**Hand-over note: visit to a builder of router lines for furniture factories**

They sell lines with two CNC routers and want one robot to load wood sheets on both. It takes a sheet from the stack and lays it on either router or on a buffer table. They will order about 60 a year. The lines go to factories without robot specialists, so ordinary fitters must be able to service it.

**The work**
- Sheets of 2,440 x 1,220 mm, up to 40 mm thick and 100 kg, raw or faced, gripped from above.
- Sheet centres lie 1.5 to 2.6 m from the robot's middle, on any side of it, with the long edge facing it.
- The lowest sheet on the stack table lies 0.65 m above the floor, and the router beds are at 0.9 m. Sheets must pass over router gantries 2.2 m high.
- One sheet in 35 s, there and back, between the farthest stations.
- Laid within 3 mm.

**The site**
- 1.2 m square of concrete floor, fixed with the M20 resin anchors their fitters use.
- 4.2 m clear under the dust ducts.
- 1,600 kg at most, for the cranes they hire.
- 220 V, 50 Hz, with 6.25 kW for all motors together, and air at 6 bar.
- Fine wood dust all day, two shifts.

**Safety**
ISO 10218-1 applies. At an emergency stop the arm must not sink and a held sheet must not drop.

**Money**
They will pay about EUR 48,000, so our factory cost should stay under EUR 30,000.

**Our means**
We are a general machine builder with cutting, folding, welding, machining, painting and assembly. We have regular suppliers for castings, forgings, mouldings, extrusions, gears, heat treatment, plating, drives and pneumatics.

## Design

## Loads at full stretch

1. **Load cases.** A 40 mm board weighs 2.44 x 1.22 x 0.04 x 750 = 89 kg, so 100 kg covers it. I estimate 128 kg for carriage and inner link, 69 kg for the outer link and 50 kg for the gripper. With the arm straight at 2.9 m, the base carries (150 x 2.9 + 69 x 2.05 + 128 x 0.5) x 9.81 = 6.3 kN m, and the elbow (150 x 1.65 + 69 x 0.8) x 9.81 = 3.0 kN m. The turning inertia is about 1,700 kg m2.

## Reaching every station from one square metre

2. **A turning column with a lift and a flat two-link arm.**
   - An overhead gantry needs posts outside the 1.2 m square. Its rigid ram must also rise 1.65 m above a beam that clears 2.3 m. With 0.45 m for beam and gripper its top reaches 4.4 m, and the ducts hang at 4.2 m.
   - A six-axis arm would hold 6.3 kN m at its shoulder by motor torque. Here the hinges are vertical, so bearings carry the weight. Sheets stay flat, and four axes are enough, which also serves the price.

3. **Links of 1,250 and 1,650 mm.** At a sheet centre of 2.6 m the elbow is still bent by about 53 degrees, well away from the straight position. At its limit of 128 degrees the wrist comes in to 1.32 m, inside the 1.5 m station.

4. **A 1,000 mm floor plate with eight anchor holes.** The loaded robot's weight gives 14.7 kN x 0.5 m = 7.4 kN m against tipping, too close to 6.3 kN m to stand free. The anchors' pull at the hardest stop has to be worked out for the buyer's concrete. The pedestal lifts the column to 590 mm, which leaves room for the base motor and a slack cable loop.

## Lifting 2 m in wood dust

5. **A ball screw 40 x 40, driven from the cap through 3:1.** The range is 2,000 mm and takes the cup lips from 551 to 2,551 mm above the floor. At 440 mm/s the screw turns at 660 rpm; a 10 mm lead would need 2,640 rpm on a screw 2.6 m long, which would whip. An open rack would collect dust. The screw runs behind a cover, with wipers on the nut.

6. **A counterweight inside the column.** Without it, lifting 347 kg at 2 m/s2 takes 4.1 kN, more than the 2 kW motor's rated 3.8 kN. With a 141 kg stack of plates on a 5 mm rope it takes 206 x 9.81 + 488 x 2 = 3.0 kN, without the spin-up of screw and rotor, which the motor's peak covers.

7. **Two size 35 rails with four blocks.** The blocks stand 335 mm apart in height, so each takes about 10.6 kN while lifting, about a fifth of the 50 kN dynamic rating usual for the size. Always so loaded, they would last about 500 two-shift days, so their life under the real mix of loads must be worked out. The column is a welded box, 370 x 340 mm with 5 mm side walls, which keeps the mass down.

## Turning without play

8. **A hollow cycloidal gearhead in the base, 210:1.** Its backlash of 1 arcmin is 0.84 mm at 2.9 m. A pinion in a slewing ring with 0.2 mm play at 200 mm radius would give 2.9 mm, the whole tolerance. The gearhead's bearings take 20 kN m of tilt, and the cables rise through its 80 mm bore. Twice the motor's rated torque would give 3,208 N m, 2% above the gearhead's 3,136, so the drive is limited to 1.95 times, or 3,128.

9. **The elbow motor stands at the link's root and drives by belt.** A motor on the elbow's axis would block the hollow reducer, through which the cables pass. The belt also adds 72:32. When the base accelerates with the arm straight, the elbow must pass on 850 N m; the 125:1 reducer alone would give about 440. The reducer carries 4.4 kN m of tilt against 3.6 while lifting, or 3.9 with the gripper's middle turned outward.

10. **The wrist motor lies in the outer link** and drives a hollow right-angle reducer. A crossed roller bearing carries the gripper, whose middle lies 175 mm left of the wrist.

| Axis | Needed | Rated | Speed |
|---|---|---|---|
| Base, 2 kW | 1,600 N m for full speed in 1.06 s | 1,604 N m | 57 deg/s |
| Lift, 2 kW | 3.0 kN | 3.8 kN | 440 mm/s |
| Elbow, 1.5 kW | 850 N m | 993 N m | 60 deg/s |
| Wrist, 0.75 kW | about 150 N m | 241 N m | 90 deg/s |

## Holding the sheet

11. **Eight cups in two circuits.** At 60 kPa the 125 mm cups hold 8 x 12,272 mm2 x 0.06 = 5.9 kN. If one circuit fails, four cups still hold 2.9 kN, over twice the 1.18 kN of lifting at 2 m/s2, and the robot must then stop and set the sheet down gently. Sideways pull adds to this: the base's start and swing, 4.0 m/s2 at 2.9 m, take 100 x (9.81 + 4.0 / 0.5) = 1.8 kN at a friction of 0.5; the hardest stop is still to be calculated. Four cups of 80 mm would hold 1.2 kN, barely the lifting load. Whether the ejectors empty the larger cups fast enough has to be tested. Each set lies evenly about the frame's middle. The cups span 1,760 x 810 mm between centres, and sprung stems give 10 mm.

12. **Stops.** Each motor has a brake. The ejector valves keep their 24 V at an emergency stop. Under the turntable a dog drags a block along a rod, which allows a full turn and meets a buffer at 184 degrees either way. The lift has polyurethane buffers 25 mm past its range, and the elbow has solid pads.

13. **Links of square tube, S355.** The inner one is 140 x 8 mm. At the slot for the motor pulley, its weakest section, 6.5 kN m while lifting gives about 55 MPa without counting the gussets; the slot's round ends at most triple it, to 165 of the 355 MPa yield. The outer one is 110 x 5 mm; twist at its open hatch, and fatigue of all welds, still need a sum.

14. **Cables and hoses.** They twist in the pedestal loop and in the lower elbow shell; at the wrist a rotary union with slip ring passes air and signals. A cable carrier follows the lift.

## Making 60 a year

The price and the volume rule out casting patterns, so most pieces are cut from stock and welded.
- Plates and brackets: laser-cut S235, folded where needed. Panels and sheet covers of the column: DC01.
- Rail seats, pads, stands and gripper bars: sawn bar and tube.
- Rail seats, bridge pads, the wrist's bearing seat and the reducers' seats: machined after welding, because welding moves them.
- Elbow shells: S355 tube. Wrist housing, sheave, output hub and tool flange: turned.
- Screw bridges and nut bracket: milled S355, bore and mounting faces in one set-up.
- Gripper plate, cup bars and manifolds: aluminium, to spare the arm.
- Stem guides: phosphor bronze. Cable sleeves: acetal.
- Bought: motors, reducers, rails, screw, bearings, belt, cable carrier, buffers, cups, ejectors, valves and connectors.

## Assembly and service

1. Anchor the pedestal. Fit the stop, the gearhead with its motor, and the turntable.
2. Set the column on its dowels and fit the rails.
3. Build the screw with both bridges on the bench and fit it from the front.
4. Lower in the counterweight, then the cap with gearbox and motor. Align the gearbox to the screw before dowelling the cap.
5. Fit the screw's cover and the hood, then carriage with its parking bolt, rope, inner link, elbow reducer, motor and belt.
6. Bolt on the outer link with the finished wrist, then the gripper.
7. Fit cables and the other covers, set the zeros, and test brakes and vacuum.

Fitters reach the belt through a hand hole in the link, and the column's inside through two screwed covers. Before the lift motor or the outer link comes off, the arm is driven to 1.3 m above the floor and parked: the M16 bolt beside the link's root comes out, sheds its sleeve and goes back in up to its head, so that its tip stands 20 mm deep in the left rail seat. It locks the carriage to the column both ways, which buffers or a sling would not: with the outer link and the elbow reducer off, the 141 kg counterweight outweighs the rest, which is less than 128 kg. Even with the rope off, the arm's 247 kg on the bolt's free 50 mm give 121 N m, or about 500 MPa of the 940 that class 10.9 bears. The bolt must be back on its sleeve before the lift is driven. If a dead motor cannot reach the parking height, the arm must rest on its buffers or hang in a sling before the motor comes off.

## Check against the brief

| Target | Verdict |
|---|---|
| 100 kg | Drives and the base reducer suffice by calculation, the present elbow reducer only up to 3.6 m/s2, not for a harder stop; wrist reducer and grip on porous board to be tested, the reducer's rating first compared with its drive's 482 N m peak |
| Centres 1.5 to 2.6 m, any side | Met: wrist 1.32 to 2.9 m, full turn |
| Lowest sheet 0.65 m | Met: 551 mm |
| Over 2.2 m gantries | Met: lips at 2,551 mm, 2,511 under a 40 mm sheet |
| 35 s | To be tested: 6.1 m of lift, two half turns and gripping come to about 25 s |
| Within 3 mm | To be tested: base backlash takes 0.84 mm, to which elbow and wrist play must be added |
| 1.2 m square | Met: 1.0 m |
| 4.2 m high | Met: 3.8 m |
| 1,600 kg | To be weighed: estimate 1,400 kg |
| 220 V, 6.25 kW | Met: 2 + 2 + 1.5 + 0.75 |
| Dust, two shifts | To be tested; the rope bends about 6,600 times a day, so its life, and that of rails, screw and reducers, must be calculated first |
| ISO 10218-1, safe stop | Missed as it stands, and the rest to be tested and assessed: with full load at full stretch, a brake stop of the lift above 3.6 m/s2 could exceed the elbow reducer's 4.4 kN m of tilt, so the elbow needs a reducer rated for the hardest stop by brake or buffer, which has to be worked out; a larger one also needs a wider elbow, and adds weight and cost |
| EUR 30,000 | Not costed, which is due before release; served by four axes, stock material and welding without patterns |

Weak spots still open:
- The elbow has no limit switch. A fault at full speed ends in a pad, which is then renewed and the zero checked. If a sum shows that pad and stops can't bear this, they must grow or a switch be added.
- The off-centre gripper loads the wrist with about 0.31 kN m of tilt while lifting; its bearing's rating for this and for a hard stop is to be confirmed.

To the buyer: the model that follows still shows the present elbow reducer. We will not release it for building until it has one rated for the hardest stop.

design.py (build123d, millimetres) builds the pieces and their assembly, and ends with product, the parts list, where each made piece names the folder of its shop programs. Its other words: bodies: what moves as one, the first standing still; joins: how the copies of a body hold; joints: a tree, each at 0 in the pose drawn; stops: copies that meet at the end of a range; couples: gears, screws, belts and cables; springs: their two ends; cables: drawn only; order: each copy with the way it comes from, and how far; show: about six seconds of the product at work; stands: false if it is held, hung or bolted down; mounted: what a wall, door or bench holds; yearly: how many are made in a year; spec: the ratings, loads, sizes and flows of such a product; drives: what moves each axis; tools: tool points with their payload. Part 1 of 5:

FILE: design.py
"""Four-axis column robot that loads wood sheets: turning base, lift, elbow, wrist and a gripper with eight cups."""
import math
from collections import namedtuple
from functools import cache

from build123d import *


UP, DOWN, FRONT, BACK, RIGHT, LEFT = (0, 0, 1), (0, 0, -1), (0, 1, 0), (0, -1, 0), (1, 0, 0), (-1, 0, 0)
LOW, HIGH = (Align.CENTER, Align.CENTER, Align.MIN), (Align.CENTER, Align.CENTER, Align.MAX)
CUT = Mode.SUBTRACT


def ring_of(d, count, start=0.0, at=(0, 0)):
    """Points on a bolt circle."""
    turns = [math.radians(start + 360 * k / count) for k in range(count)]
    return [(at[0] + d / 2 * math.cos(t), at[1] + d / 2 * math.sin(t)) for t in turns]


def corners(a, b, at=(0, 0)):
    return [(at[0] + i * a, at[1] + j * b) for i in (-1, 1) for j in (-1, 1)]


def shifted(points, a, b):
    return [(p + a, q + b) for p, q in points]


# Threads: pitch, tap drill, clearance hole; socket screws: head, key, counterbore
G18, G14, PG11, SENSOR_D = 9.73, 13.16, 18.6, 18
PITCH = {4: 0.7, 5: 0.8, 6: 1, 8: 1.25, 10: 1.5, 12: 1.75, 16: 2, 20: 2.5, G18: 0.907, G14: 1.337, PG11: 1.411, SENSOR_D: 1}
TAP_DRILL = {4: 3.3, 5: 4.2, 6: 5, 8: 6.8, 10: 8.5, 12: 10.2, 16: 14, 20: 17.5, G18: 8.8, G14: 11.8, PG11: 17.5, SENSOR_D: 17}
CLEAR = {4: 4.5, 5: 5.5, 6: 6.6, 8: 9, 10: 11, 12: 13.5, 16: 17.5, 20: 22}
HEAD = {4: 7, 5: 8.5, 6: 10, 8: 13, 10: 16, 12: 18, 16: 24, 20: 30}
KEY = {4: 3, 5: 4, 6: 5, 8: 6, 10: 8, 12: 10, 16: 14, 20: 17}
SINK, SINK_DEEP = {5: 10, 6: 11, 8: 15, 10: 18, 12: 20}, {5: 5.4, 6: 6.5, 8: 9.5, 10: 10, 12: 12.5}
BUTTON = {4: (7.6, 2.2, 2.5), 5: (9.5, 2.75, 3), 6: (10.5, 3.3, 4)}
HEXAGON = {6: (10, 4, 5.2), 10: (16, 6.4, 8.4), 12: (18, 7.5, 10.8), 16: (24, 10, 14.8), 20: (30, 12.5, 18)}  # across flats, head, nut
WASHER = {8: (8.4, 16, 1.6), 10: (10.5, 20, 2), 16: (17, 30, 3)}  # bore, outside, thickness
SHAFT_KEY = {19: (6, 2.8), 22: (6, 2.8), 25: (8, 3.3), 35: (10, 3.3), 40: (12, 3.3)}  # DIN 6885: width, depth in the hub
DOWEL_D, DOWEL_HOLE, DOWEL_L = 10, 10.2, 30  # tight in one piece, free in the other
CLINCH, RIVET_HOLE, RIVET_SINK = {5: (6.4, 8.7)}, 9, 10  # self-clinching nuts: hole, body; blind rivet nut M6
GROUND, MILLED = 0.5, 5  # what grinding takes off a face, and milling off a seat of a welded frame
EDGE, SLOT_PLAY = 1, 4  # chamfer on plates that hands meet; travel in the long holes of sheet-metal pieces

# Axes
ELBOW_Y, REACH = 1250, 2900
ARM_Z, OUTER_Z, WRIST_Z = 2800, 2640, 2555  # middle of each link, and the tool flange's face
BASE_RANGE, LIFT_RANGE, ELBOW_RANGE, WRIST_RANGE = (-180, 180), (-1850, 150), (-128, 128), (-180, 180)
LIFT_OVERRUN, ELBOW_OVERRUN = 25, 2  # from each end of the controller's range to its buffers
LIFT_STOPS = (LIFT_RANGE[0] - LIFT_OVERRUN, LIFT_RANGE[1] + LIFT_OVERRUN)
PEAK, BASE_PEAK = 2, 1.95  # the drives limit each motor to so many times its rated torque; the base's gearhead bears 3136 N m

# Servo motors with brake and absolute encoder, and the lift's planetary gearbox
Servo = namedtuple("Servo", "frame length flange pilot circle screw shaft reach torque sockets")
BASE_SERVO = Servo(130, 216, 12, 110, 145, 8, 22, 55, 9.55, (100, 170))
LIFT_SERVO = Servo(180, 190, 20, 114.3, 200, 12, 35, 79, 9.55, (58, 140))
ELBOW_SERVO = Servo(100, 182, 10, 95, 115, 8, 19, 55, 4.77, (118, 156))
WRIST_SERVO = Servo(80, 148, 8, 70, 90, 6, 19, 35, 2.39, None)
SOCKET_OUT = 32
Gearbox = namedtuple("Gearbox", "length body adapter shaft reach key ratio")
LIFT_GEARBOX, GEARBOX_SCREWS = Gearbox(170, 120, 45, 25, 53, 28, 3), ring_of(150, 4)

# The base's hollow cycloidal gearhead, which has its own main bearings; heights count from the underside of its flange
BASE_RATIO, GEARHEAD_OD, GEARHEAD_PILOT, GEARHEAD_FLANGE_T, GEARHEAD_H, GEARHEAD_BELOW = 210, 440, 370, 35, 100, 110
GEARHEAD_OUTPUT, GEARHEAD_SPIGOT, GEARHEAD_BORE, GEARHEAD_GEARS, BASE_MOTOR_X = 320, 140, 80, -45, 110
RING_SCREWS, TABLE_SCREWS = ring_of(410, 24, 7.5), ring_of(280, 24, 7.5)

# Pedestal
FLOOR_W, FLOOR_T, GROUT_HOLE, FLOOR_EARTH, LUG_L = 1000, 25, 200, (50, -170), 20
ANCHORS, JACKS = corners(440, 240) + corners(240, 440), corners(440, 440)  # holes for the site's M20 anchors, and levelling screws
SHELL_AF, SHELL_T, SHELL_R = 600, 8, 10
HATCH_W, HATCH_H, HATCH_Z, HATCH_LAP, HATCH_T = 150, 280, 180, 25, 4
HATCH_SCREWS = [(x, z) for x in (-88, 88) for z in (-145, 0, 145)]
INLETS, AIR_INLET = [(-34, 45), (34, 45)], (0, -80)
INLET_W, INLET_H, INLET_T, INLET_IN = 35, 86, 5, 22  # cut-out and screws of a size 16 B bulkhead housing
INLET_SCREWS = [p for at in INLETS for p in corners(16, 51.5, at)]
STAY_L, STAY_H, STAY_T, STAY_OFF = 250, 320, 12, 80
DECK_D, DECK_BORE, DECK_T, SEAT_OD, SEAT_T = 680, 384, 25, 460, 40 - MILLED
SEAT_EARS, SEAT_TOOLING, SEAT_FACE = (100, 530), corners(30, 248), 470
TABLE_D, TABLE_T, CABLE_BORE, CABLE_PITCH = 660, 25 - 2 * GROUND, 64, 13
CLAMP_HOLES = {(-1, 1): 10, (0, 1): 7, (1, 1): 7, (-1, 0): 10, (0, 0): 6, (1, 0): 6, (-1, -1): 8, (0, -1): 10, (1, -1): 8}  # the cable in each
FOOT_W, FOOT_D, FOOT_T, FOOT_EARTH, TONGUE_W, TONGUE_Y = 490, 460, 20 - GROUND, (60, -120), 180, 290
FOOT_SCREWS = corners(215, 200) + corners(215, 50) + [(x, y) for x in (-50, 50) for y in (-200, TONGUE_Y - 30)]  # the front pair stands clear of the tail bridge
FOOT_DOWELS, COLUMN_Z = [(-215, 0), (215, 0)], 590
TABLE_Z = COLUMN_Z - FOOT_T - TABLE_T
RING_Z = TABLE_Z - GEARHEAD_H
DECK_TOP = RING_Z - SEAT_T
DECK_Z = DECK_TOP - DECK_T
SHELL_H = DECK_Z - FLOOR_T

# The base's stop: a dog under the turntable drags a block along a rod, which lets a full turn pass; the block meets a buffer at 184 degrees either way
DRAG_R, DRAG_UP, DRAG_ROD_D, DRAG_W, DRAG_L, DRAG_TRAVEL, DRAG_GAP = 280, 62, 40, 80, 60, 65, 2
STOP_BUFFER, POST_W, POST_T, ROD_WASHER, DOG_D = 100, 100, 25, (13, 55, 4), 20
BUFFER_Y = DRAG_L / 2 + DRAG_TRAVEL
POST_Y = BUFFER_Y + STOP_BUFFER
BASE_SENSORS, SENSOR_L, SENSOR_GAP = [(18 - DRAG_R, s * (BUFFER_Y - 10)) for s in (-1, 1)], 70, 3

# Column; heights count from the top of its foot
COLUMN_W, COLUMN_D, COLUMN_H, WALL_T, WALL_R, WALL_LIP = 370, 340, 3000, 5, 6, 32
SIDE_X, INSIDE_X, BACK_Y = COLUMN_W / 2, COLUMN_W / 2 - WALL_T, WALL_T - COLUMN_D / 2
BACK_W, BACK_T = 344, 6
PANEL_W, PANEL_H, PANEL_DEEP, PANEL_TOP, PANEL_PITCH = 240, 250, 14, 2745, 640
PANELS = [PANEL_TOP - k * PANEL_PITCH for k in (0, 1, 2, 4)]  # the collar takes the place of the fourth
ACCESS_W, ACCESS_H, ACCESS_SCREWS = 190, 200, corners(107, 112)  # the top and bottom panels come off
STRAP_L, STRAP_W, STRAP_T, STRAPS, BAND_W = 340, 30, 6, (1562, 1635, 1765), 55
SHEET_T, SHEET_R = 2, 2
SEAT_X, SEAT_FLAT_T, SEAT_L, RAIL_Y = 90, 25 - MILLED, 2500, 149  # rail seats and all behind the carriage
SEAT_PLAY = 1  # the right rail butts its seat's shoulder, and the left one clears it
LANDING_L, LANDING_Y, LANDING_SCREWS, LANDING_PLAY = 100, RAIL_Y - 1, 30, 0.1  # the bridges' pads, at both ends of each seat; the rails' ends clear them
CHANNEL_Y, CHANNEL_L = 57, SEAT_L + 2 * LANDING_L
LEDGE_T, LEDGE_H, LEDGE_L, LIFTING = 20, 60, 290, (-60, 2958)
CAP_T, NOSE_X, NOSE_Y = 20, 146, 226
CAP_SCREWS = [(s * (INSIDE_X - LEDGE_T / 2), y) for s in (-1, 1) for y in (-120, 0, 120)]
CAP_CABLES, CAP_DOWELS = [(42, -45), (75, -45)], [(s * (INSIDE_X - LEDGE_T / 2), 60) for s in (-1, 1)]
RAIL_X, RAIL_L, RAIL_Z, RAIL_W, RAIL_H, RAIL_PITCH = 115, 2560, CHANNEL_L / 2, 34, 29, 80  # size 35 profile rail
RAIL_SINK, BLOCK_GAP = 12, 7.5
RAIL_HOLES = [RAIL_PITCH * (k + 0.5) for k in range(-16, 16)]
BLOCK_H, BLOCK_W, BLOCK_L, BLOCK_HOLES = 55, 70, 112, corners(25, 25)
LIFT_SENSORS = [(62, 255), (62, 2315)]  # in the channel's back; the nut bracket reaches them 5 past each end of the range
SCREW_AT, SCREW_D, SCREW_LEAD, JOURNAL_D, SCREW_END_D = (42, 125), 40, 40, 30, 25
BEARING_OD, BEARING_B, BEARING_NIP = 62, 16, 0.2  # 7206 and 6206; the head pair stands proud, so that its cap clamps it
TAIL_Z, TAIL_T, TAIL_Y, HEAD_Z, HEAD_T = 15, 30, 197, 2650, 45
BRIDGE_X, BRIDGE_Y, BRIDGE_SCREWS, BRIDGE_GRIP, CORNER_R = 80, 84, (-128, -103, 103, 128), 32, 10
SCREW_FOOT, SCREW_NECK = TAIL_Z + 23, HEAD_Z + HEAD_T + BEARING_NIP - 2 * BEARING_B
LOCK_THREAD, SCREW_END_L, COUPLING_D, COUPLING_L, COUPLING_Z = 22, 40, 65, 90, 2722
THREAD_L = SCREW_NECK - SCREW_FOOT
LOCK_Z = THREAD_L + 2 * BEARING_B
SCREW_L = LOCK_Z + LOCK_THREAD + SCREW_END_L
KEY_H, KEY_L, KEY_AT = 7, 28, (SCREW_END_D / 2 - 4, 0, SCREW_L - 31)
BEARING_CAP_D, BEARING_CAP_T, BEARING_CAP_SCREWS = 88, 10, ring_of(74, 4, 45)
NUT_D, NUT_L, NUT_FLANGE, NUT_FLAT, NUT_FLANGE_T, NUT_SCREWS = 73, 88, 114, 84, 17, [p for a in (60, 120) for p in ring_of(93, 2, a)]
GUARD_X, GUARD_T, GUARD_LIP, GUARD_SCREWS = 56, 3, 16, [(x, z) for x in (-30, 30) for z in (TAIL_Z + TAIL_T / 2, HEAD_Z + HEAD_T / 2)]
HOOD_H, HOOD_SCREWS = 365, [(x, z) for x in (-78, 78) for z in (HEAD_Z + HEAD_T / 2, COLUMN_H + CAP_T / 2 - 3)]

# Rope sheave on the cap: a wheel between two cheeks, each on a stand
SHEAVE_X, SHEAVE_Y, SHEAVE_UP, SHEAVE_D, ROPE_D, ROPE_HOLE = -76, 35, 40, 100, 5, 16
ROPE_AT, ROPE_BACK = ((SHEAVE_X, SHEAVE_Y + s * SHEAVE_D / 2) for s in (1, -1))
STAND_H, CHEEK_T, CHEEK_L, CHEEK_FOOT, CHEEK_R, CHEEK_SCREWS = 50, 12, 110, 12, 25, (-44, 44)
SHEAVE_Z, GROOVE_R, GROOVE_ANGLE = COLUMN_H + CAP_T + STAND_H + SHEAVE_UP, 2.7, 45  # the groove is to DIN 15061
AXLE_D, AXLE_HEAD, AXLE_HEAD_T, AXLE_SCREW, SHIM_T = 17, 42, 4, (0, -15), 1.5
SHEAVE_BEARING = (AXLE_D, 35, 10)  # 6003
SHEAVE_W = 2 * SHEAVE_BEARING[2] + SHIM_T
FORK_W = SHEAVE_W + 2 * SHIM_T + 2 * CHEEK_T

# Counterweight
WEIGHT_W, WEIGHT_D, WEIGHT_T, WEIGHT_PLATES, WEIGHT_Z = 160, 190, 25, 24, 960
WEIGHT_AT, WEIGHT_H = (SHEAVE_X, -45), WEIGHT_T * (WEIGHT_PLATES + 2)
WEIGHT_HITCH = (0, ROPE_BACK[1] - WEIGHT_AT[1])
GUIDES, TIES, GUIDE_D, BUSH_OD = [(42, -57), (-42, 57)], [(42, 57), (-42, -57)], 30, 34
GUIDE_RODS, TERMINAL_D, TERMINAL_L, TERMINAL_H, TERMINAL_UP, TIE_L = shifted(GUIDES, *WEIGHT_AT), 10, 70, 60, 10, 700
FALL_BUFFER = (100, 150, 12, 18)  # across, high, stud and its length

# Collar round the column's back and left side
COLLAR_R, COLLAR_H, COLLAR_Z, COLLAR_T, COLLAR_FRONT = 320, 350, 875, 12, 150
COLLAR_IN, COLLAR_FOOT = COLLAR_R - SHEET_T, COLLAR_Z - COLLAR_H / 2
COLLAR_FROM, COLLAR_TO = 180 - math.degrees(math.asin(COLLAR_FRONT / COLLAR_IN)), 360 - math.degrees(math.asin(COLUMN_D / 2 / COLLAR_IN))
COLLAR_SCREWS, COLLAR_HOLE, COLLAR_HOLE_D = range(160, 321, 40), (90, -75), 60  # the screws by their angles
COLLAR_OUT, COLLAR_END_T, COLLAR_END_X = 95, 4, 266  # a plate closes each end
COLLAR_WEB_H, COLLAR_WEB_T, COLLAR_WEB_X = 160, 8, 165  # four sloping webs carry the collar's floor
IO_AT, OILER_AT, REGULATOR_AT, UNIT_FOOT = (-30, 110), (0, -40), (0, -65), 4  # the lubricator is on the left wall, the others are on the back
IO_SCREWS, OILER_SCREWS, REGULATOR_SCREWS = ([(x + a, z + b), (x - a, z - b)] for (x, z), a, b in ((IO_AT, 88, 0), (OILER_AT, 0, 105), (REGULATOR_AT, 0, 85)))

# Duct and cable carrier on the column's right side
DUCT_Y, DUCT_OUT, DUCT_FOOT, DUCT_TOP, DUCT_HOLE, DUCT_HOLE_D = -140, 78, 800, 2170, (-98, 880), 70
TROUGH_Y, TROUGH_OUT, TROUGH_LIP, TROUGH_T, TROUGH_FOOT, TROUGH_TOP = -54, 109, 36, 3, 70, 1940
DUCT_SCREWS, TROUGH_SCREWS = (840, 1370, 1900), (150, 720, 1290, 1860)
DUCT_FOOT_Y, DUCT_EDGE_X, TROUGH_SCREW_Y = DUCT_Y - 12, SIDE_X + 90, TROUGH_Y + 26
CARRIER_X, CARRIER_W, CARRIER_H, CARRIER_R, CARRIER_END = 231, 70, 35, 100, 60
CARRIER_LOOP, CARRIER_FIXED, CARRIER_MOVING = 1700, COLUMN_Z + 1930, 2785  # above the floor
CARRIER_Y = TROUGH_Y + CARRIER_H / 2
MOVING_Y = CARRIER_Y + 2 * CARRIER_R
CARRIER_SCREWS = [(CARRIER_X + x, -20) for x in (-20, 20)]

# Carriage; heights count from the inner link's middle
CARRIAGE_Y, CARRIAGE_T, CARRIAGE_X, CARRIAGE_TOP, CARRIAGE_FOOT = RAIL_Y + BLOCK_H, 20 - GROUND, 155, 215, -240
BLOCKS = [(s * RAIL_X, z) for s in (-1, 1) for z in (-180, 155)]
BLOCK_DOWELS = [(x - BLOCK_W / 2 - DOWEL_D / 2, z) for x, z in BLOCKS if x > 0]  # the right blocks butt them
BLOCK_SCREWS = [p for at in BLOCKS for p in shifted(BLOCK_HOLES, *at)]
BRACKET_X, BRACKET_BACK, BRACKET_NOTCH, BRACKET_T, BRACKET_Z = 86, 66, 182, 50, -100
BRACKET_SCREWS = corners(73, 13, (0, BRACKET_Z + BRACKET_T / 2))
BUFFER_X, LIFT_BUFFER = 115, (50, 50, 10, 28)
HANGER_T, HANGER_X, HANGER_FOOT, HANGER_TOP, HANGER_TAB, HANGER_WAY = 3, 275, -75, 205, (-25, 45), 90  # the cables leave over the tab
HANGER_SCREWS = [(141, z) for z in (-12, 32)]
PARKING, PARKING_LIFT, PARKING_SLEEVE, CARRIAGE_LEFT = (-146, -100), -1500, (17, 25, 50), 165  # a bolt in the plate's wider left side; without its sleeve it reaches into the left rail seat
PARKING_HOLE, PARKING_Z = 17, ARM_Z + PARKING_LIFT + PARKING[1] - COLUMN_Z  # the seat's hole, and its height on the column
ROOT_Y, ROOT_W, ROOT_H, ROOT_T = CARRIAGE_Y + CARRIAGE_T, 250, 400, 20 - GROUND
ROOT_SCREWS, ROOT_DOWELS = corners(103, 80) + corners(28, 175), [(-103, 0), (103, 0)]
GUSSET_L, GUSSET_H, GUSSET_T, GUSSET_LAP = 460, 110, 8, 16

# Links, elbow and wrist
INNER_W, INNER_T, OUTER_W, OUTER_T, TUBE_R = 140, 8, 110, 5, 10
ELBOW_D, UPPER_WALL, LOWER_WALL, LID_T = 260, 20, 12, 4
UPPER_Z, UPPER_H, LOWER_Z, LOWER_H = 2722, 156, 2580, 126
LID_SCREWS_ELBOW = ring_of(ELBOW_D - LOWER_WALL, 6)
DISC_D, DISC_T = ELBOW_D - 2 * LOWER_WALL, 20  # drawn without the welder's fitting gap
WEB_L, WEB_T = 330, 8
INNER_HOLE, GROMMET_D = (300, -20), 50
LINK_HOLES = {(0, 15): 10, (0, -15): 7, (-6, 6): 8, (6, 6): 6, (-6, -6): 10, (6, -6): 6}  # the cable in each
RIM_T, SPIGOT_D, SPIGOT_H, RIM_SCREWS = 12, 232, 12, ring_of(245, 24, 7.5)  # the reducer's seat, which is screwed under the upper shell
RIM_Z, SEAT_LIP, STEP_Z = UPPER_Z - RIM_T, 2, 60  # the shell is bored out to a step, on which it is clamped while the link is milled
REDUCER_RATIO, REDUCER_OD, REDUCER_PILOT, REDUCER_H, REDUCER_SEAT, REDUCER_FLANGE_T = 125, 220, 186, 100, 42, 32
REDUCER_Z, CARRIER_D, CARRIER_TOP = UPPER_Z + SPIGOT_H - REDUCER_SEAT, 160, 70
REDUCER_SCREWS, OUTPUT_SCREWS, OUTPUT_RECESS, TOOLING_D = ring_of(204, 16), ring_of(130, 12, 15), 3, 6.8
HUB_H, HUB_SPIGOT = 38, 100
OUTPUT_Z = REDUCER_Z - HUB_H + OUTPUT_RECESS - DISC_T
INPUT_D, INPUT_BORE, INPUT_BEARING, INPUT_SEAL = 70, 58, (70, 90, 10), (70, 85, 8)  # 6814
INPUT_SEATS, INPUT_SEALS, SHOULDER_Z = (20, 80), (10, REDUCER_H - 8), REDUCER_H + 4  # above the reducer's output face
STOP_R, STOP_W, STOP_H, STOP_ANGLE = 82.5, 30, 50, 26  # one stop hangs under the seat, and the other carries a pad on each side
PAD_T, PAD_ANGLE = 20, 180 - STOP_ANGLE - ELBOW_RANGE[1] - ELBOW_OVERRUN  # a pad is lower than the stops, and has room to bulge
BELT_PITCH, BELT_W, BELT_Z, BELT_BACK, BELT_LAND, BELT_TEETH = 5, 25, 2826, 1.2, 0.57, 420
SMALL_TEETH, LARGE_TEETH, PULLEY_FACE, PULLEY_RIM, SMALL_HUB, LARGE_HUB = 32, 72, 28, (3, 1.5), 40, 92  # rim: how far a flange stands out, and how thick
PULLEY_Z, MOTOR_Y = BELT_Z - PULLEY_FACE / 2, 330.5
SLIDE_W, SLIDE_L, SLIDE_T, SLIDE_TRAVEL, SLIDE_SCREWS = 120, 160, 12, 8, corners(42, 63)
JACK_GAP, JACK_UP, JACK_T, JACK_L = 20, 8, 12, 40  # with its screws out, the motor's plate moves up to the jack's lug and the belt is slack
BELT_HATCH, BELT_HATCH_Y, BELT_HATCH_SCREWS, BELT_COVER_T = (140, 76), 450, corners(78, 28), 3
BELT_WINDOW = (120, 72, BELT_Z - UPPER_Z)  # width, height, middle
CABLE_WINDOW = (80, 42, 32)
BRIDGE_W, BRIDGE_T, BRIDGE_LEG, BRIDGE_TOP, BRIDGE_FEET = 76, 3, -69, 2847, [(x, -82) for x in (-20, 20)]  # it carries the lines over the large pulley
SLEEVE_OD, SLEEVE_ID, SLEEVE_FLANGE, SLEEVE_SCREWS = 54, 48, 5, [(-31.5, 0), (31.5, 0)]
LINE_Y, LINE_UP, LINE_HOLES, LINE_SCREWS = -51, 12, {-14: 10, -3: 8, 6: 6, 14: 6}, [(-27, 0), (27, 0)]
WRIST_D, WRIST_BORE, WRIST_FOOT, WRIST_FLOOR = 160, 140, 17, 52
WRIST_TOP = OUTER_Z + OUTER_W / 2 - WRIST_Z
CROSSED_D, CROSSED_OD, CROSSED_B, CROSSED_Z = 55, 120, 15, 27
CROSSED_INNER, CROSSED_OUTER, WRIST_SEAL = ring_of(65, 8, 22.5), ring_of(105, 8), (100, CROSSED_OD, 8)
WRIST_RATIO, WRIST_PILOT, WRIST_NECK, WRIST_MOTOR_Y, WRIST_SHAFT = 160, 90, 62, -125, 40
WRIST_AXIS = OUTER_Z - WRIST_Z - WRIST_FLOOR
WRIST_FLANGE_T = 8
WRIST_SCREWS = ring_of(128, 12, -30)[:9]  # the reducer's neck covers the other three places
TIP_HATCH_W, TIP_HATCH_L, TIP_LID_T = 86, 320, 3
TIP_RIM_SCREWS, TIP_TUBE_SCREWS = [p for a in (25, 155) for p in ring_of(150, 2, a)], [(x, -TIP_HATCH_L - 15) for x in (-28, 28)]
FLANGE_D, FLANGE_T, FLANGE_PILOT, TOOL_SCREWS, TOOL_DOWEL = 150, 14, 80, ring_of(125, 6), (0, 62.5)
NECK_SLOT = WRIST_NECK + 18
FLANGE_SPIGOT, FLANGE_TOP, FLANGE_SEAT = 5, CROSSED_Z + CROSSED_B - 1, 9
WRIST_CASE_H, WRIST_SHAFT_Z = 62, -WRIST_FLOOR
LINER_OD, LINER_ID, LINER_FLANGE, LINER_SLOT, LINER_SCREWS = 24, 19, 3, (6, 10), [(-25, 0), (25, 0)]  # the slot holds the union's stem still
UNION_D, UNION_L, UNION_FLANGE, UNION_STEM, UNION_PORT, UNION_SCREWS = 50, 60, 6, 14, -34, ring_of(65, 4, 45)

# Gripper; heights count from the tool flange's face. Plate and frame are symmetric about FRAME_X, which lies left of the wrist
FRAME_X, PLATE_W, PLATE_D, PLATE_T = -175, 750, 420, 15
FRAME_L, FRAME_D, BAR_W, BAR_H, BAR_R, LONG_T, CROSS_T = 1800, 720, 40, 60, 5, 2, 3
CROSS_X, CROSS_L = (350, FRAME_L / 2 - BAR_W / 2), FRAME_D - 2 * BAR_W
FRAME_Z, PLATE_SCREW_Y, CUP_BAR_SCREW_Y = -PLATE_T - BAR_H / 2, (-180, -60, 60, 180), (-290, -120, 120, 290)
CUP_Y, CUP_BAR_T, HOSE_D, HOSE_HOLE, HOSE_X, HOSE_Y = 405, 20, 8, 12.5, (255, 800), 235
CUPS = [(s * x, t * CUP_Y) for s in (-1, 1) for x in CROSS_X for t in (-1, 1)]  # from the frame's middle
CUP_Z = -PLATE_T - BAR_H
GUIDE_OD, GUIDE_L, GUIDE_FLANGE, STEM_D, STEM_HEAD, STEM_HEAD_L, STEM_TOP, CUP_STROKE = 20, 32, 4, 14, 28, 17, 12, 10
STEM_FOOT = -GUIDE_L - CUP_STROKE - STEM_HEAD_L
SPRING_OD, SPRING_WIRE, SPRING_COILS, SPRING_FREE, SPRING_L = 25, 1.6, 3, 32, GUIDE_L + CUP_STROKE - CUP_BAR_T
CUP_D, CUP_H = 125, 20
VALVES_X, MANIFOLD_X, MANIFOLD_L, MANIFOLD_W, MANIFOLD_H = -295, 165, 80, 40, 25  # under the plate, on both sides of VALVES_X
MANIFOLD_PORTS, MANIFOLD_SCREWS = (-5, 25), [(10, -12), (10, 12)]
EJECTOR_AT, EJECTOR_L, EJECTOR_SCREWS = (65, -125), 120, [(0, -45), (0, 45)]
SPLITTER_FOOT = 12
SPLITTER_AT, SPLITTER_SCREWS, WYE_AT, WYE_SCREWS = (VALVES_X, 150), [(0, -30), (0, 30)], (0, -165), [(-14, 0), (14, 0)]
FITTING_H, ELBOW_AXIS, ELBOW_REACH = 21, 15, 23.5
EJECTORS = [(VALVES_X + s * EJECTOR_AT[0], EJECTOR_AT[1]) for s in (-1, 1)]
UNDER_EJECTORS = [p for at in EJECTORS for p in shifted(EJECTOR_SCREWS, *at)]
UNDER_MANIFOLDS = [(VALVES_X + s * (MANIFOLD_X + x), y) for s in (-1, 1) for x, y in MANIFOLD_SCREWS]
UNDER_BLOCKS = shifted(SPLITTER_SCREWS, *SPLITTER_AT) + shifted(WYE_SCREWS, *WYE_AT)
PLATE_SCREWS = [(FRAME_X + s * CROSS_X[0], y) for s in (-1, 1) for y in PLATE_SCREW_Y]


# ---------------------------------------------------------------- features that many pieces share

def facing(points, level, way):
    """Places on a face at that level, their z along its outward normal; the points are given in the other two axes."""
    k = [abs(v) for v in way].index(1)
    return [Location(Plane((*p[:k], level, *p[k:]), x_dir=FRONT if k == 0 else RIGHT, z_dir=way)) for p in points]


def drill(places, d, depth):
    with Locations(*places):
        Cylinder(d / 2, depth, align=HIGH, mode=CUT)


def tap(places, d, depth):
    """A blind thread, with its tap hole three pitches deeper."""
    drill(places, d, depth)
    drill(places, TAP_DRILL[d], depth + math.ceil(3 * PITCH[d]))


def slot(places, d, length, depth):
    """Long holes along the places' y."""
    for place in places:
        with BuildSketch(Plane(place)) as opening:
            SlotCenterToCenter(length, d, rotation=90)
        extrude(opening.sketch, amount=-depth, mode=CUT)


def rivet_hole(places, depth):
    drill(places, RIVET_HOLE, depth)
    with Locations(*places):
        Cone(RIVET_HOLE / 2, RIVET_SINK / 2, (RIVET_SINK - RIVET_HOLE) / 2, align=HIGH, mode=CUT)


def counterbore(places, d, depth, deep=None):
    drill(places, CLEAR[d], depth)
    drill(places, SINK[d], deep or SINK_DEEP[d])


def boss(places, d, height):
    with Locations(*places):
        Cylinder(d / 2, height, align=LOW)


def block(xs, ys, zs, mode=Mode.ADD):
    with Locations((min(xs), min(ys), min(zs))):
        Box(abs(xs[1] - xs[0]), abs(ys[1] - ys[0]), abs(zs[1] - zs[0]), align=Align.MIN, mode=mode)


def turned(*profile, mode=Mode.ADD):
    """Revolves a profile of (radius, z) about z."""
    with BuildSketch(Plane.XZ) as section:
        Polygon(*profile, align=None)
    revolve(section.sketch, Axis.Z, mode=mode)


def window(place, w, h, r, depth):
    with BuildSketch(Plane(place)) as opening:
        RectangleRounded(w, h, r)
    extrude(opening.sketch, amount=-depth, mode=CUT)


def hexagon(place, across, height, mode=Mode.ADD):
    with BuildSketch(Plane(place)) as outline:
        RegularPolygon(across / 2, 6, major_radius=False)
    extrude(outline.sketch, amount=height, mode=mode)


def shaft_key(d, z0, z1):
    width, deep = SHAFT_KEY[d]
    block((0, d / 2 + deep - 0.3), (-width / 2, width / 2), (z0, z1))


def keyed_bore(d, z0, z1):
    width, deep = SHAFT_KEY[d]
    drill([Pos(0, 0, z1)], d, z1 - z0)
    block((0, d / 2 + deep), (-width / 2, width / 2), (z0, z1), CUT)


def folded(points, t, r, plane, start, end):
    """Sheet of thickness t along the points of its middle line, bent at the inside radius r, from start to end along the plane's normal."""
    points, sides = [Vector(p) for p in points], []
    ways = [(b - a).normalized() for a, b in zip(points, points[1:])]
    for off in (t / 2, -t / 2):
        side = lambda way: Vector(-way.Y, way.X) * off
        edges, last = [], points[0] + side(ways[0])
        for corner, a, b in zip(points[1:], ways, ways[1:]):
            half, inward = math.radians(a.get_angle(b)) / 2, (b - a).normalized()
            back = (r + t / 2) * math.tan(half)
            middle = corner + inward * (r + t / 2) * (1 / math.cos(half) - 1) + side((a + b).normalized())
            edges += [Edge.make_line(last, corner - a * back + side(a)), Edge.make_three_point_arc(corner - a * back + side(a), middle, last := corner + b * back + side(b))]
        sides.append(edges + [Edge.make_line(last, points[-1] + side(ways[-1]))])
    ends = [Edge.make_line(sides[0][k] @ at, sides[1][k] @ at) for k, at in ((0, 0), (-1, 1))]
    extrude(plane.offset(start) * Face(Wire(sides[0] + sides[1] + ends)), amount=end - start, dir=plane.z_dir)


def tray(w, h, deep):
    """Four flanges folded up from a floor on z = 0, with relieved corners."""
    t, bend = SHEET_T, SHEET_T + SHEET_R
    for plane, across, along in ((Plane.XZ, w, h), (Plane.YZ, h, w)):
        edge = across / 2 - t / 2
        folded([(-edge, deep), (-edge, t / 2), (edge, t / 2), (edge, deep)], t, SHEET_R, plane, bend + 1 - along / 2, along / 2 - bend - 1)
    block((bend - w / 2, w / 2 - bend), (bend - h / 2, h / 2 - bend), (0, t))
    for s in (-1, 1):
        block((s * w / 2, s * (w / 2 - t)), (t + 0.3 - h / 2, h / 2 - t - 0.3), (bend + 2, deep))
        block((t + 0.3 - w / 2, w / 2 - t - 0.3), (s * h / 2, s * (h / 2 - t)), (bend + 2, deep))


def box_tube(w, h, wall, r, plane, start, end):
    with BuildSketch(plane.offset(start)) as section:
        RectangleRounded(w, h, r)
        RectangleRounded(w - 2 * wall, h - 2 * wall, r - wall, mode=CUT)
    extrude(section.sketch, amount=end - start)


def break_outline(plate, across=Axis.Z):
    """Chamfers a flat plate's outline on both sides."""
    sides = plate.faces().sort_by(across)
    chamfer(sides[0].outer_wire().edges() + sides[-1].outer_wire().edges(), EDGE)


# ---------------------------------------------------------------- pedestal

@cache
def make_floor_plate():
    with BuildPart() as plate:
        with BuildSketch():
            RectangleRounded(FLOOR_W, FLOOR_W, 40)
            Circle(GROUT_HOLE / 2, mode=CUT)
        extrude(amount=FLOOR_T)
        break_outline(plate)
        drill(facing(ANCHORS, FLOOR_T, UP), 26, FLOOR_T)
        drill(facing(JACKS, FLOOR_T, UP), 20, FLOOR_T)
        tap(facing([FLOOR_EARTH], FLOOR_T, UP), 6, 12)
    return plate.part


@cache
def make_pedestal_shell():
    """Half of the eight-sided drum, with a hatch."""
    a = (SHELL_AF - SHELL_T) / 2
    b = a * math.tan(math.radians(22.5))
    with BuildPart() as shell:
        folded([(a, 0), (a, b), (b, a), (-b, a), (-a, b), (-a, 0)], SHELL_T, SHELL_R, Plane.XY, 0, SHELL_H)
        window(facing([(0, HATCH_Z)], SHELL_AF / 2, FRONT)[0], HATCH_W, HATCH_H, 20, SHELL_T)
        drill(facing(shifted(HATCH_SCREWS, 0, HATCH_Z), SHELL_AF / 2, FRONT), 6, SHELL_T)
    return shell.part


def gusset(length, height, t, toe):
    with BuildPart() as plate:
        with BuildSketch():
            Polygon((0, 0), (length, 0), (length, toe), (toe, height), (0, height), align=None)
        extrude(amount=t)
    return plate.part


@cache
def make_pedestal_gusset():
    return gusset(STAY_L, STAY_H, STAY_T, 20)


@cache
def make_deck():
    with BuildPart() as deck:
        with BuildSketch():
            Circle(DECK_D / 2)
            RectangleRounded(DRAG_R + POST_W / 2 + 15, 2 * (POST_Y + POST_T + 15), 20, align=(Align.MAX, Align.CENTER))  # carries the stop
            Circle(DECK_BORE / 2, mode=CUT)
        extrude(amount=DECK_T)
        break_outline(deck)
        drill(facing(BASE_SENSORS, DECK_T, UP), SENSOR_D, DECK_T)
    return deck.part


@cache
def make_ring_seat():
    """Its two ears stay raw, and take the screws that hold it for welding and milling."""
    with BuildPart() as seat:
        with BuildSketch():
            Circle(SEAT_OD / 2)
            RectangleRounded(*SEAT_EARS, 15)
            Circle(GEARHEAD_PILOT / 2, mode=CUT)
        extrude(amount=SEAT_T + MILLED)
        drill(facing(SEAT_TOOLING, SEAT_T + MILLED, UP), TOOLING_D, SEAT_T + MILLED)
        drill([Pos(0, 0, SEAT_T + MILLED)], SEAT_FACE, MILLED)
        tap(facing(RING_SCREWS, SEAT_T, UP), 12, 24)
    return seat.part


def hatch_plate():
    with BuildSketch() as outline:
        RectangleRounded(HATCH_W + 2 * HATCH_LAP, HATCH_H + 2 * HATCH_LAP, 10)
    extrude(outline.sketch, amount=HATCH_T)
    drill(facing(HATCH_SCREWS, HATCH_T, UP), CLEAR[6], HATCH_T)


@cache
def make_service_cover():
    with BuildPart() as cover:
        hatch_plate()
        for place in facing([(0, 25 * k) for k in range(-4, 5)], HATCH_T, UP):  # vents for the base motor
            window(place, 100, 6, 2.5, HATCH_T)
    return cover.part


@cache
def make_connector_plate():
    with BuildPart() as plate:
        hatch_plate()
        for place in facing(INLETS, HATCH_T, UP):
            window(place, INLET_W, INLET_H, 3, HATCH_T)
        drill(facing(INLET_SCREWS, HATCH_T, UP), 4, HATCH_T)
        drill(facing([AIR_INLET], HATCH_T, UP), 21, HATCH_T)
    return plate.part


@cache
def make_stop_post():
    with BuildPart() as post:
        with BuildSketch() as outline:
            Rectangle(POST_W, DRAG_UP + DRAG_ROD_D, align=(Align.CENTER, Align.MIN))
            fillet(outline.vertices().group_by(Axis.Y)[-1], 25)
        extrude(amount=POST_T)
        drill(facing([(0, DRAG_UP)], POST_T, UP), DRAG_ROD_D + 0.5, POST_T)
    return post.part


@cache
def make_stop_rod():
    end = POST_Y + POST_T
    with BuildPart() as rod:
        Cylinder(DRAG_ROD_D / 2, 2 * end)
        tap(facing([(0, 0)], end, UP) + facing([(0, 0)], -end, DOWN), 12, 30)
    return rod.part


@cache
def make_drag_block():
    """Slides on the greased rod; the deck keeps it upright."""
    with BuildPart() as drag:
        block((-DRAG_W / 2, DRAG_W / 2), (-DRAG_L / 2, DRAG_L / 2), (DRAG_GAP - DRAG_UP, TABLE_Z - DECK_TOP - DRAG_UP - 4))
        drill(facing([(0, 0)], DRAG_L / 2, FRONT), DRAG_ROD_D + 0.2, DRAG_L)
    return drag.part


@cache
def make_turntable():
    with BuildPart() as table:
        with BuildSketch():
            Circle(TABLE_D / 2)
            Circle(GEARHEAD_SPIGOT / 2, mode=CUT)
        extrude(amount=TABLE_T)
        break_outline(table)
        counterbore(facing(TABLE_SCREWS, TABLE_T, UP), 12, TABLE_T)
        drill(facing(FOOT_SCREWS, TABLE_T, UP), 16, TABLE_T)
        drill(facing(FOOT_DOWELS, TABLE_T, UP), DOWEL_D, TABLE_T)
        drill(facing([(DRAG_R, 0)], TABLE_T, UP), DOG_D, TABLE_T)
    return table.part


# ---------------------------------------------------------------- column

@cache
def make_column_foot():
    with BuildPart() as foot:
        with BuildSketch() as outline:
            RectangleRounded(FOOT_W, FOOT_D, 25)
            RectangleRounded(TONGUE_W, TONGUE_Y, 25, align=(Align.CENTER, Align.MIN))
            fillet([v for v in outline.vertices() if math.dist((abs(v.X), v.Y), (TONGUE_W / 2, FOOT_D / 2)) < 1], CORNER_R)
            Circle(CABLE_BORE / 2, mode=CUT)
        extrude(amount=FOOT_T)
        break_outline(foot)
        drill(facing(FOOT_SCREWS, FOOT_T, UP), CLEAR[16], FOOT_T)
        drill(facing(FOOT_DOWELS, FOOT_T, UP), DOWEL_HOLE, FOOT_T)
        tap(facing([FOOT_EARTH], FOOT_T, UP), 6, 12)
        drill(facing(GUIDE_RODS, FOOT_T, UP), GUIDE_D + 0.5, FOOT_T)
        drill(facing([WEIGHT_AT], FOOT_T, UP), FALL_BUFFER[2], FOOT_T)
    return foot.part


def side_wall(side):
    """A channel whose outer face is x = 0; side is 1 on the right."""
    x, y, lip = -side * WALL_T / 2, (COLUMN_D - WALL_T) / 2, -side * WALL_LIP
    folded([(lip, -y), (x, -y), (x, y), (lip, y)], WALL_T, WALL_R, Plane.XY, 0, COLUMN_H)
    drill(facing([LIFTING], 0, (side, 0, 0)), CLEAR[16], WALL_T)


@cache
def make_left_wall():
    with BuildPart() as wall:
        side_wall(-1)
        drill(facing([(-x, COLLAR_Z + z) for x, z in OILER_SCREWS], 0, LEFT), 6, WALL_T)
        drill(facing([(SIDE_X + PARKING[0], PARKING_Z)], COLUMN_D / 2, FRONT), 28, WALL_T)  # the parking bolt passes the lip here
    return wall.part


@cache
def make_right_wall():
    with BuildPart() as wall:
        side_wall(1)
        drill(facing([DUCT_HOLE], 0, RIGHT), DUCT_HOLE_D, WALL_T)
        drill(facing([(DUCT_FOOT_Y, z) for z in DUCT_SCREWS] + [(TROUGH_SCREW_Y, z) for z in TROUGH_SCREWS], 0, RIGHT), 5, WALL_T)
    return wall.part


@cache
def make_back_wall():
    with BuildPart() as wall:
        with BuildSketch():
            Rectangle(BACK_W, COLUMN_H, align=(Align.CENTER, Align.MIN))
            with Locations(*[(0, z) for z in PANELS]):
                Rectangle(PANEL_W, PANEL_H, mode=CUT)
        extrude(amount=BACK_T)
        drill(facing(shifted([COLLAR_HOLE], 0, COLLAR_Z), BACK_T, UP), COLLAR_HOLE_D, BACK_T)
        drill(facing(shifted(IO_SCREWS + REGULATOR_SCREWS, 0, COLLAR_Z), BACK_T, UP), 6, BACK_T)
    return wall.part


@cache
def make_panel():
    """Welded behind a window of the back wall."""
    with BuildPart() as panel:
        tray(PANEL_W + 2 * SHEET_T, PANEL_H + 2 * SHEET_T, PANEL_DEEP + SHEET_T - BACK_T)
    return panel.part


@cache
def make_access_frame():
    """A panel with an opening, through which a hand reaches cables, switches and the rope's end."""
    with BuildPart() as frame:
        add(make_panel())
        window(Pos(0, 0, SHEET_T), ACCESS_W, ACCESS_H, 20, SHEET_T)
        drill(facing(ACCESS_SCREWS, SHEET_T, UP), CLINCH[5][0], SHEET_T)
    return frame.part


@cache
def make_access_cover():
    with BuildPart() as cover:
        with BuildSketch():
            RectangleRounded(PANEL_W - 6, PANEL_H - 6, 3)
        extrude(amount=SHEET_T)
        drill(facing(ACCESS_SCREWS, SHEET_T, UP), CLEAR[5], SHEET_T)
    return cover.part


@cache
def make_strap():
    with BuildPart() as strap:
        Box(STRAP_L, STRAP_W, STRAP_T, align=LOW)
    return strap.part


@cache
def make_head_band():
    with BuildPart() as band:
        Box(STRAP_L, BAND_W, STRAP_T, align=LOW)
    return band.part


@cache
def make_screw_channel():
    x, y, front = SEAT_X + WALL_T / 2, WALL_T / 2, RAIL_Y - SEAT_FLAT_T - CHANNEL_Y
    with BuildPart() as channel:
        folded([(-x, front), (-x, y), (x, y), (x, front)], WALL_T, WALL_R, Plane.XY, 0, CHANNEL_L)
        drill(facing(LIFT_SENSORS, WALL_T, FRONT), SENSOR_D, WALL_T)
    return channel.part


def rail_seat(side):
    """One flat bar whose milled face is y = 0, with the rail's middle on the origin and a shoulder beside it."""
    inner, ends = side * (SEAT_X - RAIL_X), (-SEAT_L / 2, SEAT_L / 2)
    block((inner, side * (INSIDE_X - RAIL_X)), (-SEAT_FLAT_T, MILLED), ends)
    block((inner, side * (RAIL_W / 2 + SEAT_PLAY * (side < 0))), (0, MILLED), ends, CUT)
    drill(facing([(0, z) for z in RAIL_HOLES], 0, FRONT), 8, SEAT_FLAT_T)


@cache
def make_left_rail_seat():
    with BuildPart() as seat:
        rail_seat(-1)
        drill(facing([(PARKING[0] + RAIL_X, PARKING_Z - RAIL_Z)], MILLED, FRONT), PARKING_HOLE, SEAT_FLAT_T + MILLED)
    return seat.part


@cache
def make_right_rail_seat():
    with BuildPart() as seat:
        rail_seat(1)
    return seat.part


def bridge_pad(side):
    """Drawn as it stands on the column's foot; turned over, it serves at the head of the other side. The bridge lies between two pads' shoulders."""
    back, front = RAIL_Y - SEAT_FLAT_T, RAIL_Y + MILLED
    block((side * SEAT_X, side * INSIDE_X), (back, front), (0, LANDING_L))
    block((side * SEAT_X, side * (NOSE_X + LANDING_PLAY)), (LANDING_Y, front), (0, LANDING_L), CUT)
    drill(facing([(x, LANDING_SCREWS) for x in BRIDGE_SCREWS if x * side > 0], LANDING_Y, FRONT), 12, LANDING_Y - back)


@cache
def make_left_bridge_pad():
    with BuildPart() as pad:
        bridge_pad(-1)
    return pad.part


@cache
def make_right_bridge_pad():
    with BuildPart() as pad:
        bridge_pad(1)
    return pad.part


@cache
def make_ledge():
    """Takes the cap's screws and dowel, and a lifting eye while the column is craned."""
    with BuildPart() as ledge:
        Box(LEDGE_T, LEDGE_L, LEDGE_H, align=HIGH)
        tap(facing([(0, y) for x, y in CAP_SCREWS if x > 0], 0, UP), 10, 23)
        drill(facing([(0, CAP_DOWELS[0][1])], 0, UP), DOWEL_D, DOWEL_L / 2 + 5)
        drill(facing(shifted([LIFTING], 0, -COLUMN_H), LEDGE_T / 2, RIGHT), 16, LEDGE_T)
    return ledge.part


@cache
def make_cap():
    with BuildPart() as cap:
        with BuildSketch() as outline:
            RectangleRounded(COLUMN_W, COLUMN_D, WALL_R + WALL_T)
            with Locations((0, NOSE_Y / 2)):
                RectangleRounded(2 * NOSE_X, NOSE_Y, 4)
        extrude(amount=CAP_T)
        break_outline(cap)
        drill(facing([ROPE_AT, ROPE_BACK], CAP_T, UP), ROPE_HOLE, CAP_T)
        drill(facing([SCREW_AT], CAP_T, UP), LIFT_SERVO.pilot, CAP_T)
        drill(facing(ring_of(LIFT_SERVO.circle, 4, 45, SCREW_AT), CAP_T, UP), CLEAR[12], CAP_T)
        counterbore(facing(CAP_SCREWS + GUIDE_RODS, CAP_T, UP), 10, CAP_T)
        counterbore(facing(shifted(GEARBOX_SCREWS, *SCREW_AT), CAP_T, UP), 8, CAP_T)
        drill(facing(CAP_DOWELS, CAP_T, UP), DOWEL_HOLE, CAP_T)
        drill(facing(CAP_CABLES, CAP_T, UP), PG11, CAP_T)
        tap(facing([(x, z - COLUMN_H) for x, z in HOOD_SCREWS if z > COLUMN_H], NOSE_Y, FRONT), 6, 10)
    return cap.part


@cache
def make_sheave_stand():
    with BuildPart() as stand:
        Box(CHEEK_T, CHEEK_L, STAND_H, align=LOW)
        tap(facing([(0, y) for y in CHEEK_SCREWS], STAND_H, UP), 6, 15)
    return stand.part


@cache
def make_sheave_cheek():
    """A pillow block for the axle."""
    with BuildPart() as cheek:
        with BuildSketch() as outline:
            Rectangle(CHEEK_L, CHEEK_FOOT, align=(Align.CENTER, Align.MIN))
            Rectangle(2 * CHEEK_R, SHEAVE_UP, align=(Align.CENTER, Align.MIN))
            with Locations((0, SHEAVE_UP)):
                Circle(CHEEK_R)
            fillet(outline.vertices().group_by(Axis.Y)[1].sort_by(Axis.X)[1:3], 10)
        extrude(amount=CHEEK_T)
        drill(facing([(0, SHEAVE_UP)], CHEEK_T, UP), AXLE_D, CHEEK_T)
        drill(facing(shifted([AXLE_SCREW], 0, SHEAVE_UP), CHEEK_T, UP), 5, CHEEK_T)
        drill(facing([(x, CHEEK_T / 2) for x in CHEEK_SCREWS], CHEEK_FOOT, FRONT), CLEAR[6], CHEEK_FOOT)
    return cheek.part


@cache
def make_sheave():
    _, od, width = SHEAVE_BEARING
    r, rim, h = od / 2 - 0.01, SHEAVE_D / 2 + ROPE_D, SHEAVE_W / 2
    with BuildPart() as sheave:
        turned((r - 2, h - width), (r, h - width), (r, h - 0.5), (r + 0.5, h), (rim - 1, h), (rim, h - 1),
               (rim, 1 - h), (rim - 1, -h), (r + 0.5, -h), (r, 0.5 - h), (r, width - h), (r - 2, width - h))
        with BuildSketch(Plane.XZ):  # the rope's groove
            with BuildLine():
                root = CenterArc(((SHEAVE_D - ROPE_D) / 2 + GROOVE_R, 0), GROOVE_R, 90 + GROOVE_ANGLE / 2, 180 - GROOVE_ANGLE)
                flanks = [PolarLine(root @ k, 2 * ROPE_D, s * GROOVE_ANGLE / 2) for k, s in ((0, 1), (1, -1))]
                Line(*[flank @ 1 for flank in flanks])
            make_face()
        revolve(axis=Axis.Z, mode=CUT)
    return sheave.part


@cache
def make_sheave_axle():
    """A screw through its head keeps it from turning and from creeping out."""
    r, head, end = AXLE_D / 2 - 0.01, AXLE_HEAD / 2, FORK_W + 2
    with BuildPart() as axle:
        turned((0, -AXLE_HEAD_T), (head - 0.5, -AXLE_HEAD_T), (head, 0.5 - AXLE_HEAD_T), (head, 0), (r, 0), (r, end - 1), (r - 1, end), (0, end))
        drill(facing([AXLE_SCREW], 0, UP), CLEAR[5], AXLE_HEAD_T)
    return axle.part


def bridge(t, screws):
    """Spans two pads, holds a bearing of the ball screw, and takes the carriage's buffers."""
    with BuildSketch() as outline:
        Polygon((-BRIDGE_X, BRIDGE_Y), (BRIDGE_X, BRIDGE_Y), (BRIDGE_X, LANDING_Y), (NOSE_X, LANDING_Y), (NOSE_X, NOSE_Y), (-NOSE_X, NOSE_Y), (-NOSE_X, LANDING_Y), (-BRIDGE_X, LANDING_Y), align=None)
        fillet(outline.vertices().filter_by(lambda v: abs(v.X) < NOSE_X and v.Y > BRIDGE_Y), CORNER_R)
        fillet(outline.vertices().group_by(Axis.Y)[-1], 3)
    extrude(outline.sketch, amount=t)
    window(Pos(0, NOSE_Y, t), 2 * (GUARD_X + 8), 2 * (NOSE_Y - TAIL_Y), CORNER_R, t)
    counterbore(facing([(x, screws) for x in BRIDGE_SCREWS], NOSE_Y, FRONT), 12, NOSE_Y - LANDING_Y, NOSE_Y - LANDING_Y - BRIDGE_GRIP)
    tap(facing([(x, t / 2) for x, z in GUARD_SCREWS if z < HEAD_Z], TAIL_Y, FRONT), 6, 12)

@cache
def make_tail_bridge():
    with BuildPart() as tail:
        bridge(TAIL_T, LANDING_SCREWS - TAIL_Z)
        drill(facing([SCREW_AT], TAIL_T, UP), BEARING_OD, TAIL_T)
    return tail.part


@cache
def make_head_bridge():
    with BuildPart() as head:
        bridge(HEAD_T, CHANNEL_L - LANDING_SCREWS - HEAD_Z)
        drill(facing([SCREW_AT], HEAD_T, UP), BEARING_OD, 2 * BEARING_B - BEARING_NIP)
        drill(facing([SCREW_AT], HEAD_T, UP), BEARING_OD - 8, HEAD_T)
        tap(facing(shifted(BEARING_CAP_SCREWS, *SCREW_AT), HEAD_T, UP), 6, 12)
        window(Pos(-BRIDGE_X, ROPE_AT[1], HEAD_T), 40, 40, CORNER_R, HEAD_T)  # the rope passes here
        tap(facing([(x, z - HEAD_Z) for x, z in HOOD_SCREWS if z < COLUMN_H], NOSE_Y, FRONT), 6, 10)
    return head.part


@cache
def make_bearing_cap():
    r, inside = BEARING_CAP_D / 2, BEARING_OD / 2 - 4
    with BuildPart() as cap:
        turned((inside, 0), (r, 0), (r, BEARING_CAP_T - 1), (r - 1, BEARING_CAP_T), (inside + 0.5, BEARING_CAP_T), (inside, BEARING_CAP_T - 0.5))
        drill(facing(BEARING_CAP_SCREWS, BEARING_CAP_T, UP), CLEAR[6], BEARING_CAP_T)
    return cap.part


@cache
def make_screw_cover():
    """Keeps dust off the ball screw; the nut bracket reaches round it."""
    x, y, tongue = GUARD_X - GUARD_T / 2, GUARD_T / 2, GUARD_X - 3 * GUARD_T
    with BuildPart() as cover:
        folded([(-x, GUARD_T - GUARD_LIP), (-x, y), (x, y), (x, GUARD_T - GUARD_LIP)], GUARD_T, GUARD_T, Plane.XY, TAIL_Z + TAIL_T + 4, HEAD_Z - 4)
        block((-tongue, tongue), (0, GUARD_T), (TAIL_Z, HEAD_Z + HEAD_T))
        drill(facing(GUARD_SCREWS[::2], GUARD_T, FRONT), CLEAR[6], GUARD_T)
        slot(facing(GUARD_SCREWS[1::2], GUARD_T, FRONT), CLEAR[6], SLOT_PLAY, GUARD_T)
    return cover.part


@cache
def make_hood():
    x, y, back = NOSE_X + 0.5 + SHEET_T / 2, SHEET_T / 2, COLUMN_D / 2 + 1 - NOSE_Y
    with BuildPart() as hood:
        folded([(-x, back), (-x, y), (x, y), (x, back)], SHEET_T, SHEET_R, Plane.XY, 0, HOOD_H)
        slot(facing(shifted(HOOD_SCREWS[::2], 0, -HEAD_Z), SHEET_T, FRONT), CLEAR[6], 5, SHEET_T)
        drill(facing(shifted(HOOD_SCREWS[1::2], 0, -HEAD_Z), SHEET_T, FRONT), CLEAR[6], SHEET_T)
    return hood.part


def weight_plate(guide_hole, hitch_hole):
    with BuildPart() as plate:
        with BuildSketch():
            RectangleRounded(WEIGHT_W, WEIGHT_D, 12)
        extrude(amount=WEIGHT_T)
        drill(facing(GUIDES, WEIGHT_T, UP), guide_hole, WEIGHT_T)
        drill(facing(TIES, WEIGHT_T, UP), 19, WEIGHT_T)
        drill(facing([WEIGHT_HITCH], WEIGHT_T, UP), hitch_hole, WEIGHT_T)
    return plate.part


@cache
def make_weight_plate():
    return weight_plate(GUIDE_D + 6, 30)


@cache
def make_weight_end_plate():
    """The rope's terminal screws into the upper one."""
    return weight_plate(BUSH_OD, TERMINAL_D)


@cache
def make_guide_rod():
    with BuildPart() as rod:
        Cylinder(GUIDE_D / 2, COLUMN_H + FOOT_T - 4, align=HIGH)
        tap([Pos()], 10, 22)
    return rod.part


def round_the_collar(radius, levels, start=0):
    """The places of the collar's screws, looking outward."""
    return [Rot(0, 0, a - start) * at for at in facing([(0, z) for z in levels], radius, RIGHT) for a in COLLAR_SCREWS]


@cache
def make_collar_plate():
    """Top and floor of the collar; its origin is on the column's axis."""
    with BuildPart() as plate:
        with BuildSketch():
            Circle(COLLAR_IN)
            RectangleRounded(COLUMN_W, COLUMN_D, WALL_R + WALL_T, mode=CUT)
            with Locations((0, -COLUMN_D / 2), (-COLLAR_R, COLLAR_FRONT)):  # the duct and the carriage take the right side and the front
                Rectangle(2 * COLLAR_R, 2 * COLLAR_R, align=Align.MIN, mode=CUT)
            with Locations((0, BACK_Y)):  # a tongue reaches the back wall
                Rectangle(COLUMN_W - 2 * WALL_LIP - 1, 2 * WALL_T, align=(Align.CENTER, Align.MAX))
        extrude(amount=COLLAR_T)
        tap(round_the_collar(COLLAR_IN, [COLLAR_T / 2]), 5, 10)
    return plate.part


@cache
def make_collar_end():
    with BuildPart() as end:
        Box(COLLAR_OUT, COLLAR_END_T, COLLAR_H - 2 * COLLAR_T, align=(Align.MAX, Align.MAX, Align.MIN))
    return end.part


@cache
def make_collar_web():
    return gusset(COLLAR_OUT, COLLAR_WEB_H, COLLAR_WEB_T, 10)


@cache
def make_collar_cover():
    """Rolled; it begins on +x."""
    with BuildPart() as cover:
        with BuildSketch(Plane.XZ):
            with Locations((COLLAR_IN, 0)):
                Rectangle(SHEET_T, COLLAR_H, align=Align.MIN)
        revolve(axis=Axis.Z, revolution_arc=COLLAR_TO - COLLAR_FROM)
        drill(round_the_collar(COLLAR_R, [COLLAR_T / 2, COLLAR_H - COLLAR_T / 2], COLLAR_FROM), CLEAR[6], 2 * SHEET_T)
    return cover.part


@cache
def make_duct():
    """Closes the way from the right wall's hole to the head of the cable carrier; x = 0 is that wall."""
    t, bend, front = SHEET_T / 2, SHEET_T + SHEET_R, TROUGH_Y - TROUGH_T
    with BuildPart() as duct:
        folded([(t, DUCT_Y - 20), (t, DUCT_Y + t), (DUCT_OUT - t, DUCT_Y + t), (DUCT_OUT - t, front - t), (DUCT_OUT + 25, front - t)], SHEET_T, SHEET_R, Plane.XY, DUCT_FOOT, DUCT_TOP - bend - 2)
        block((DUCT_OUT - SHEET_T, DUCT_OUT + 25), (front - bend, front), (TROUGH_TOP, DUCT_TOP), CUT)
        folded([(DUCT_OUT - t, DUCT_TOP - 20), (DUCT_OUT - t, DUCT_TOP - t), (2, DUCT_TOP - t)], SHEET_T, SHEET_R, Plane.XZ, bend - front, -DUCT_Y - bend)
        slot(facing([(DUCT_FOOT_Y, z) for z in DUCT_SCREWS], SHEET_T, RIGHT), CLEAR[5], SLOT_PLAY, SHEET_T)
        slot(facing([(DUCT_EDGE_X - SIDE_X, z) for z in DUCT_SCREWS], front - SHEET_T, BACK), CLEAR[5], SLOT_PLAY, SHEET_T)
    return duct.part
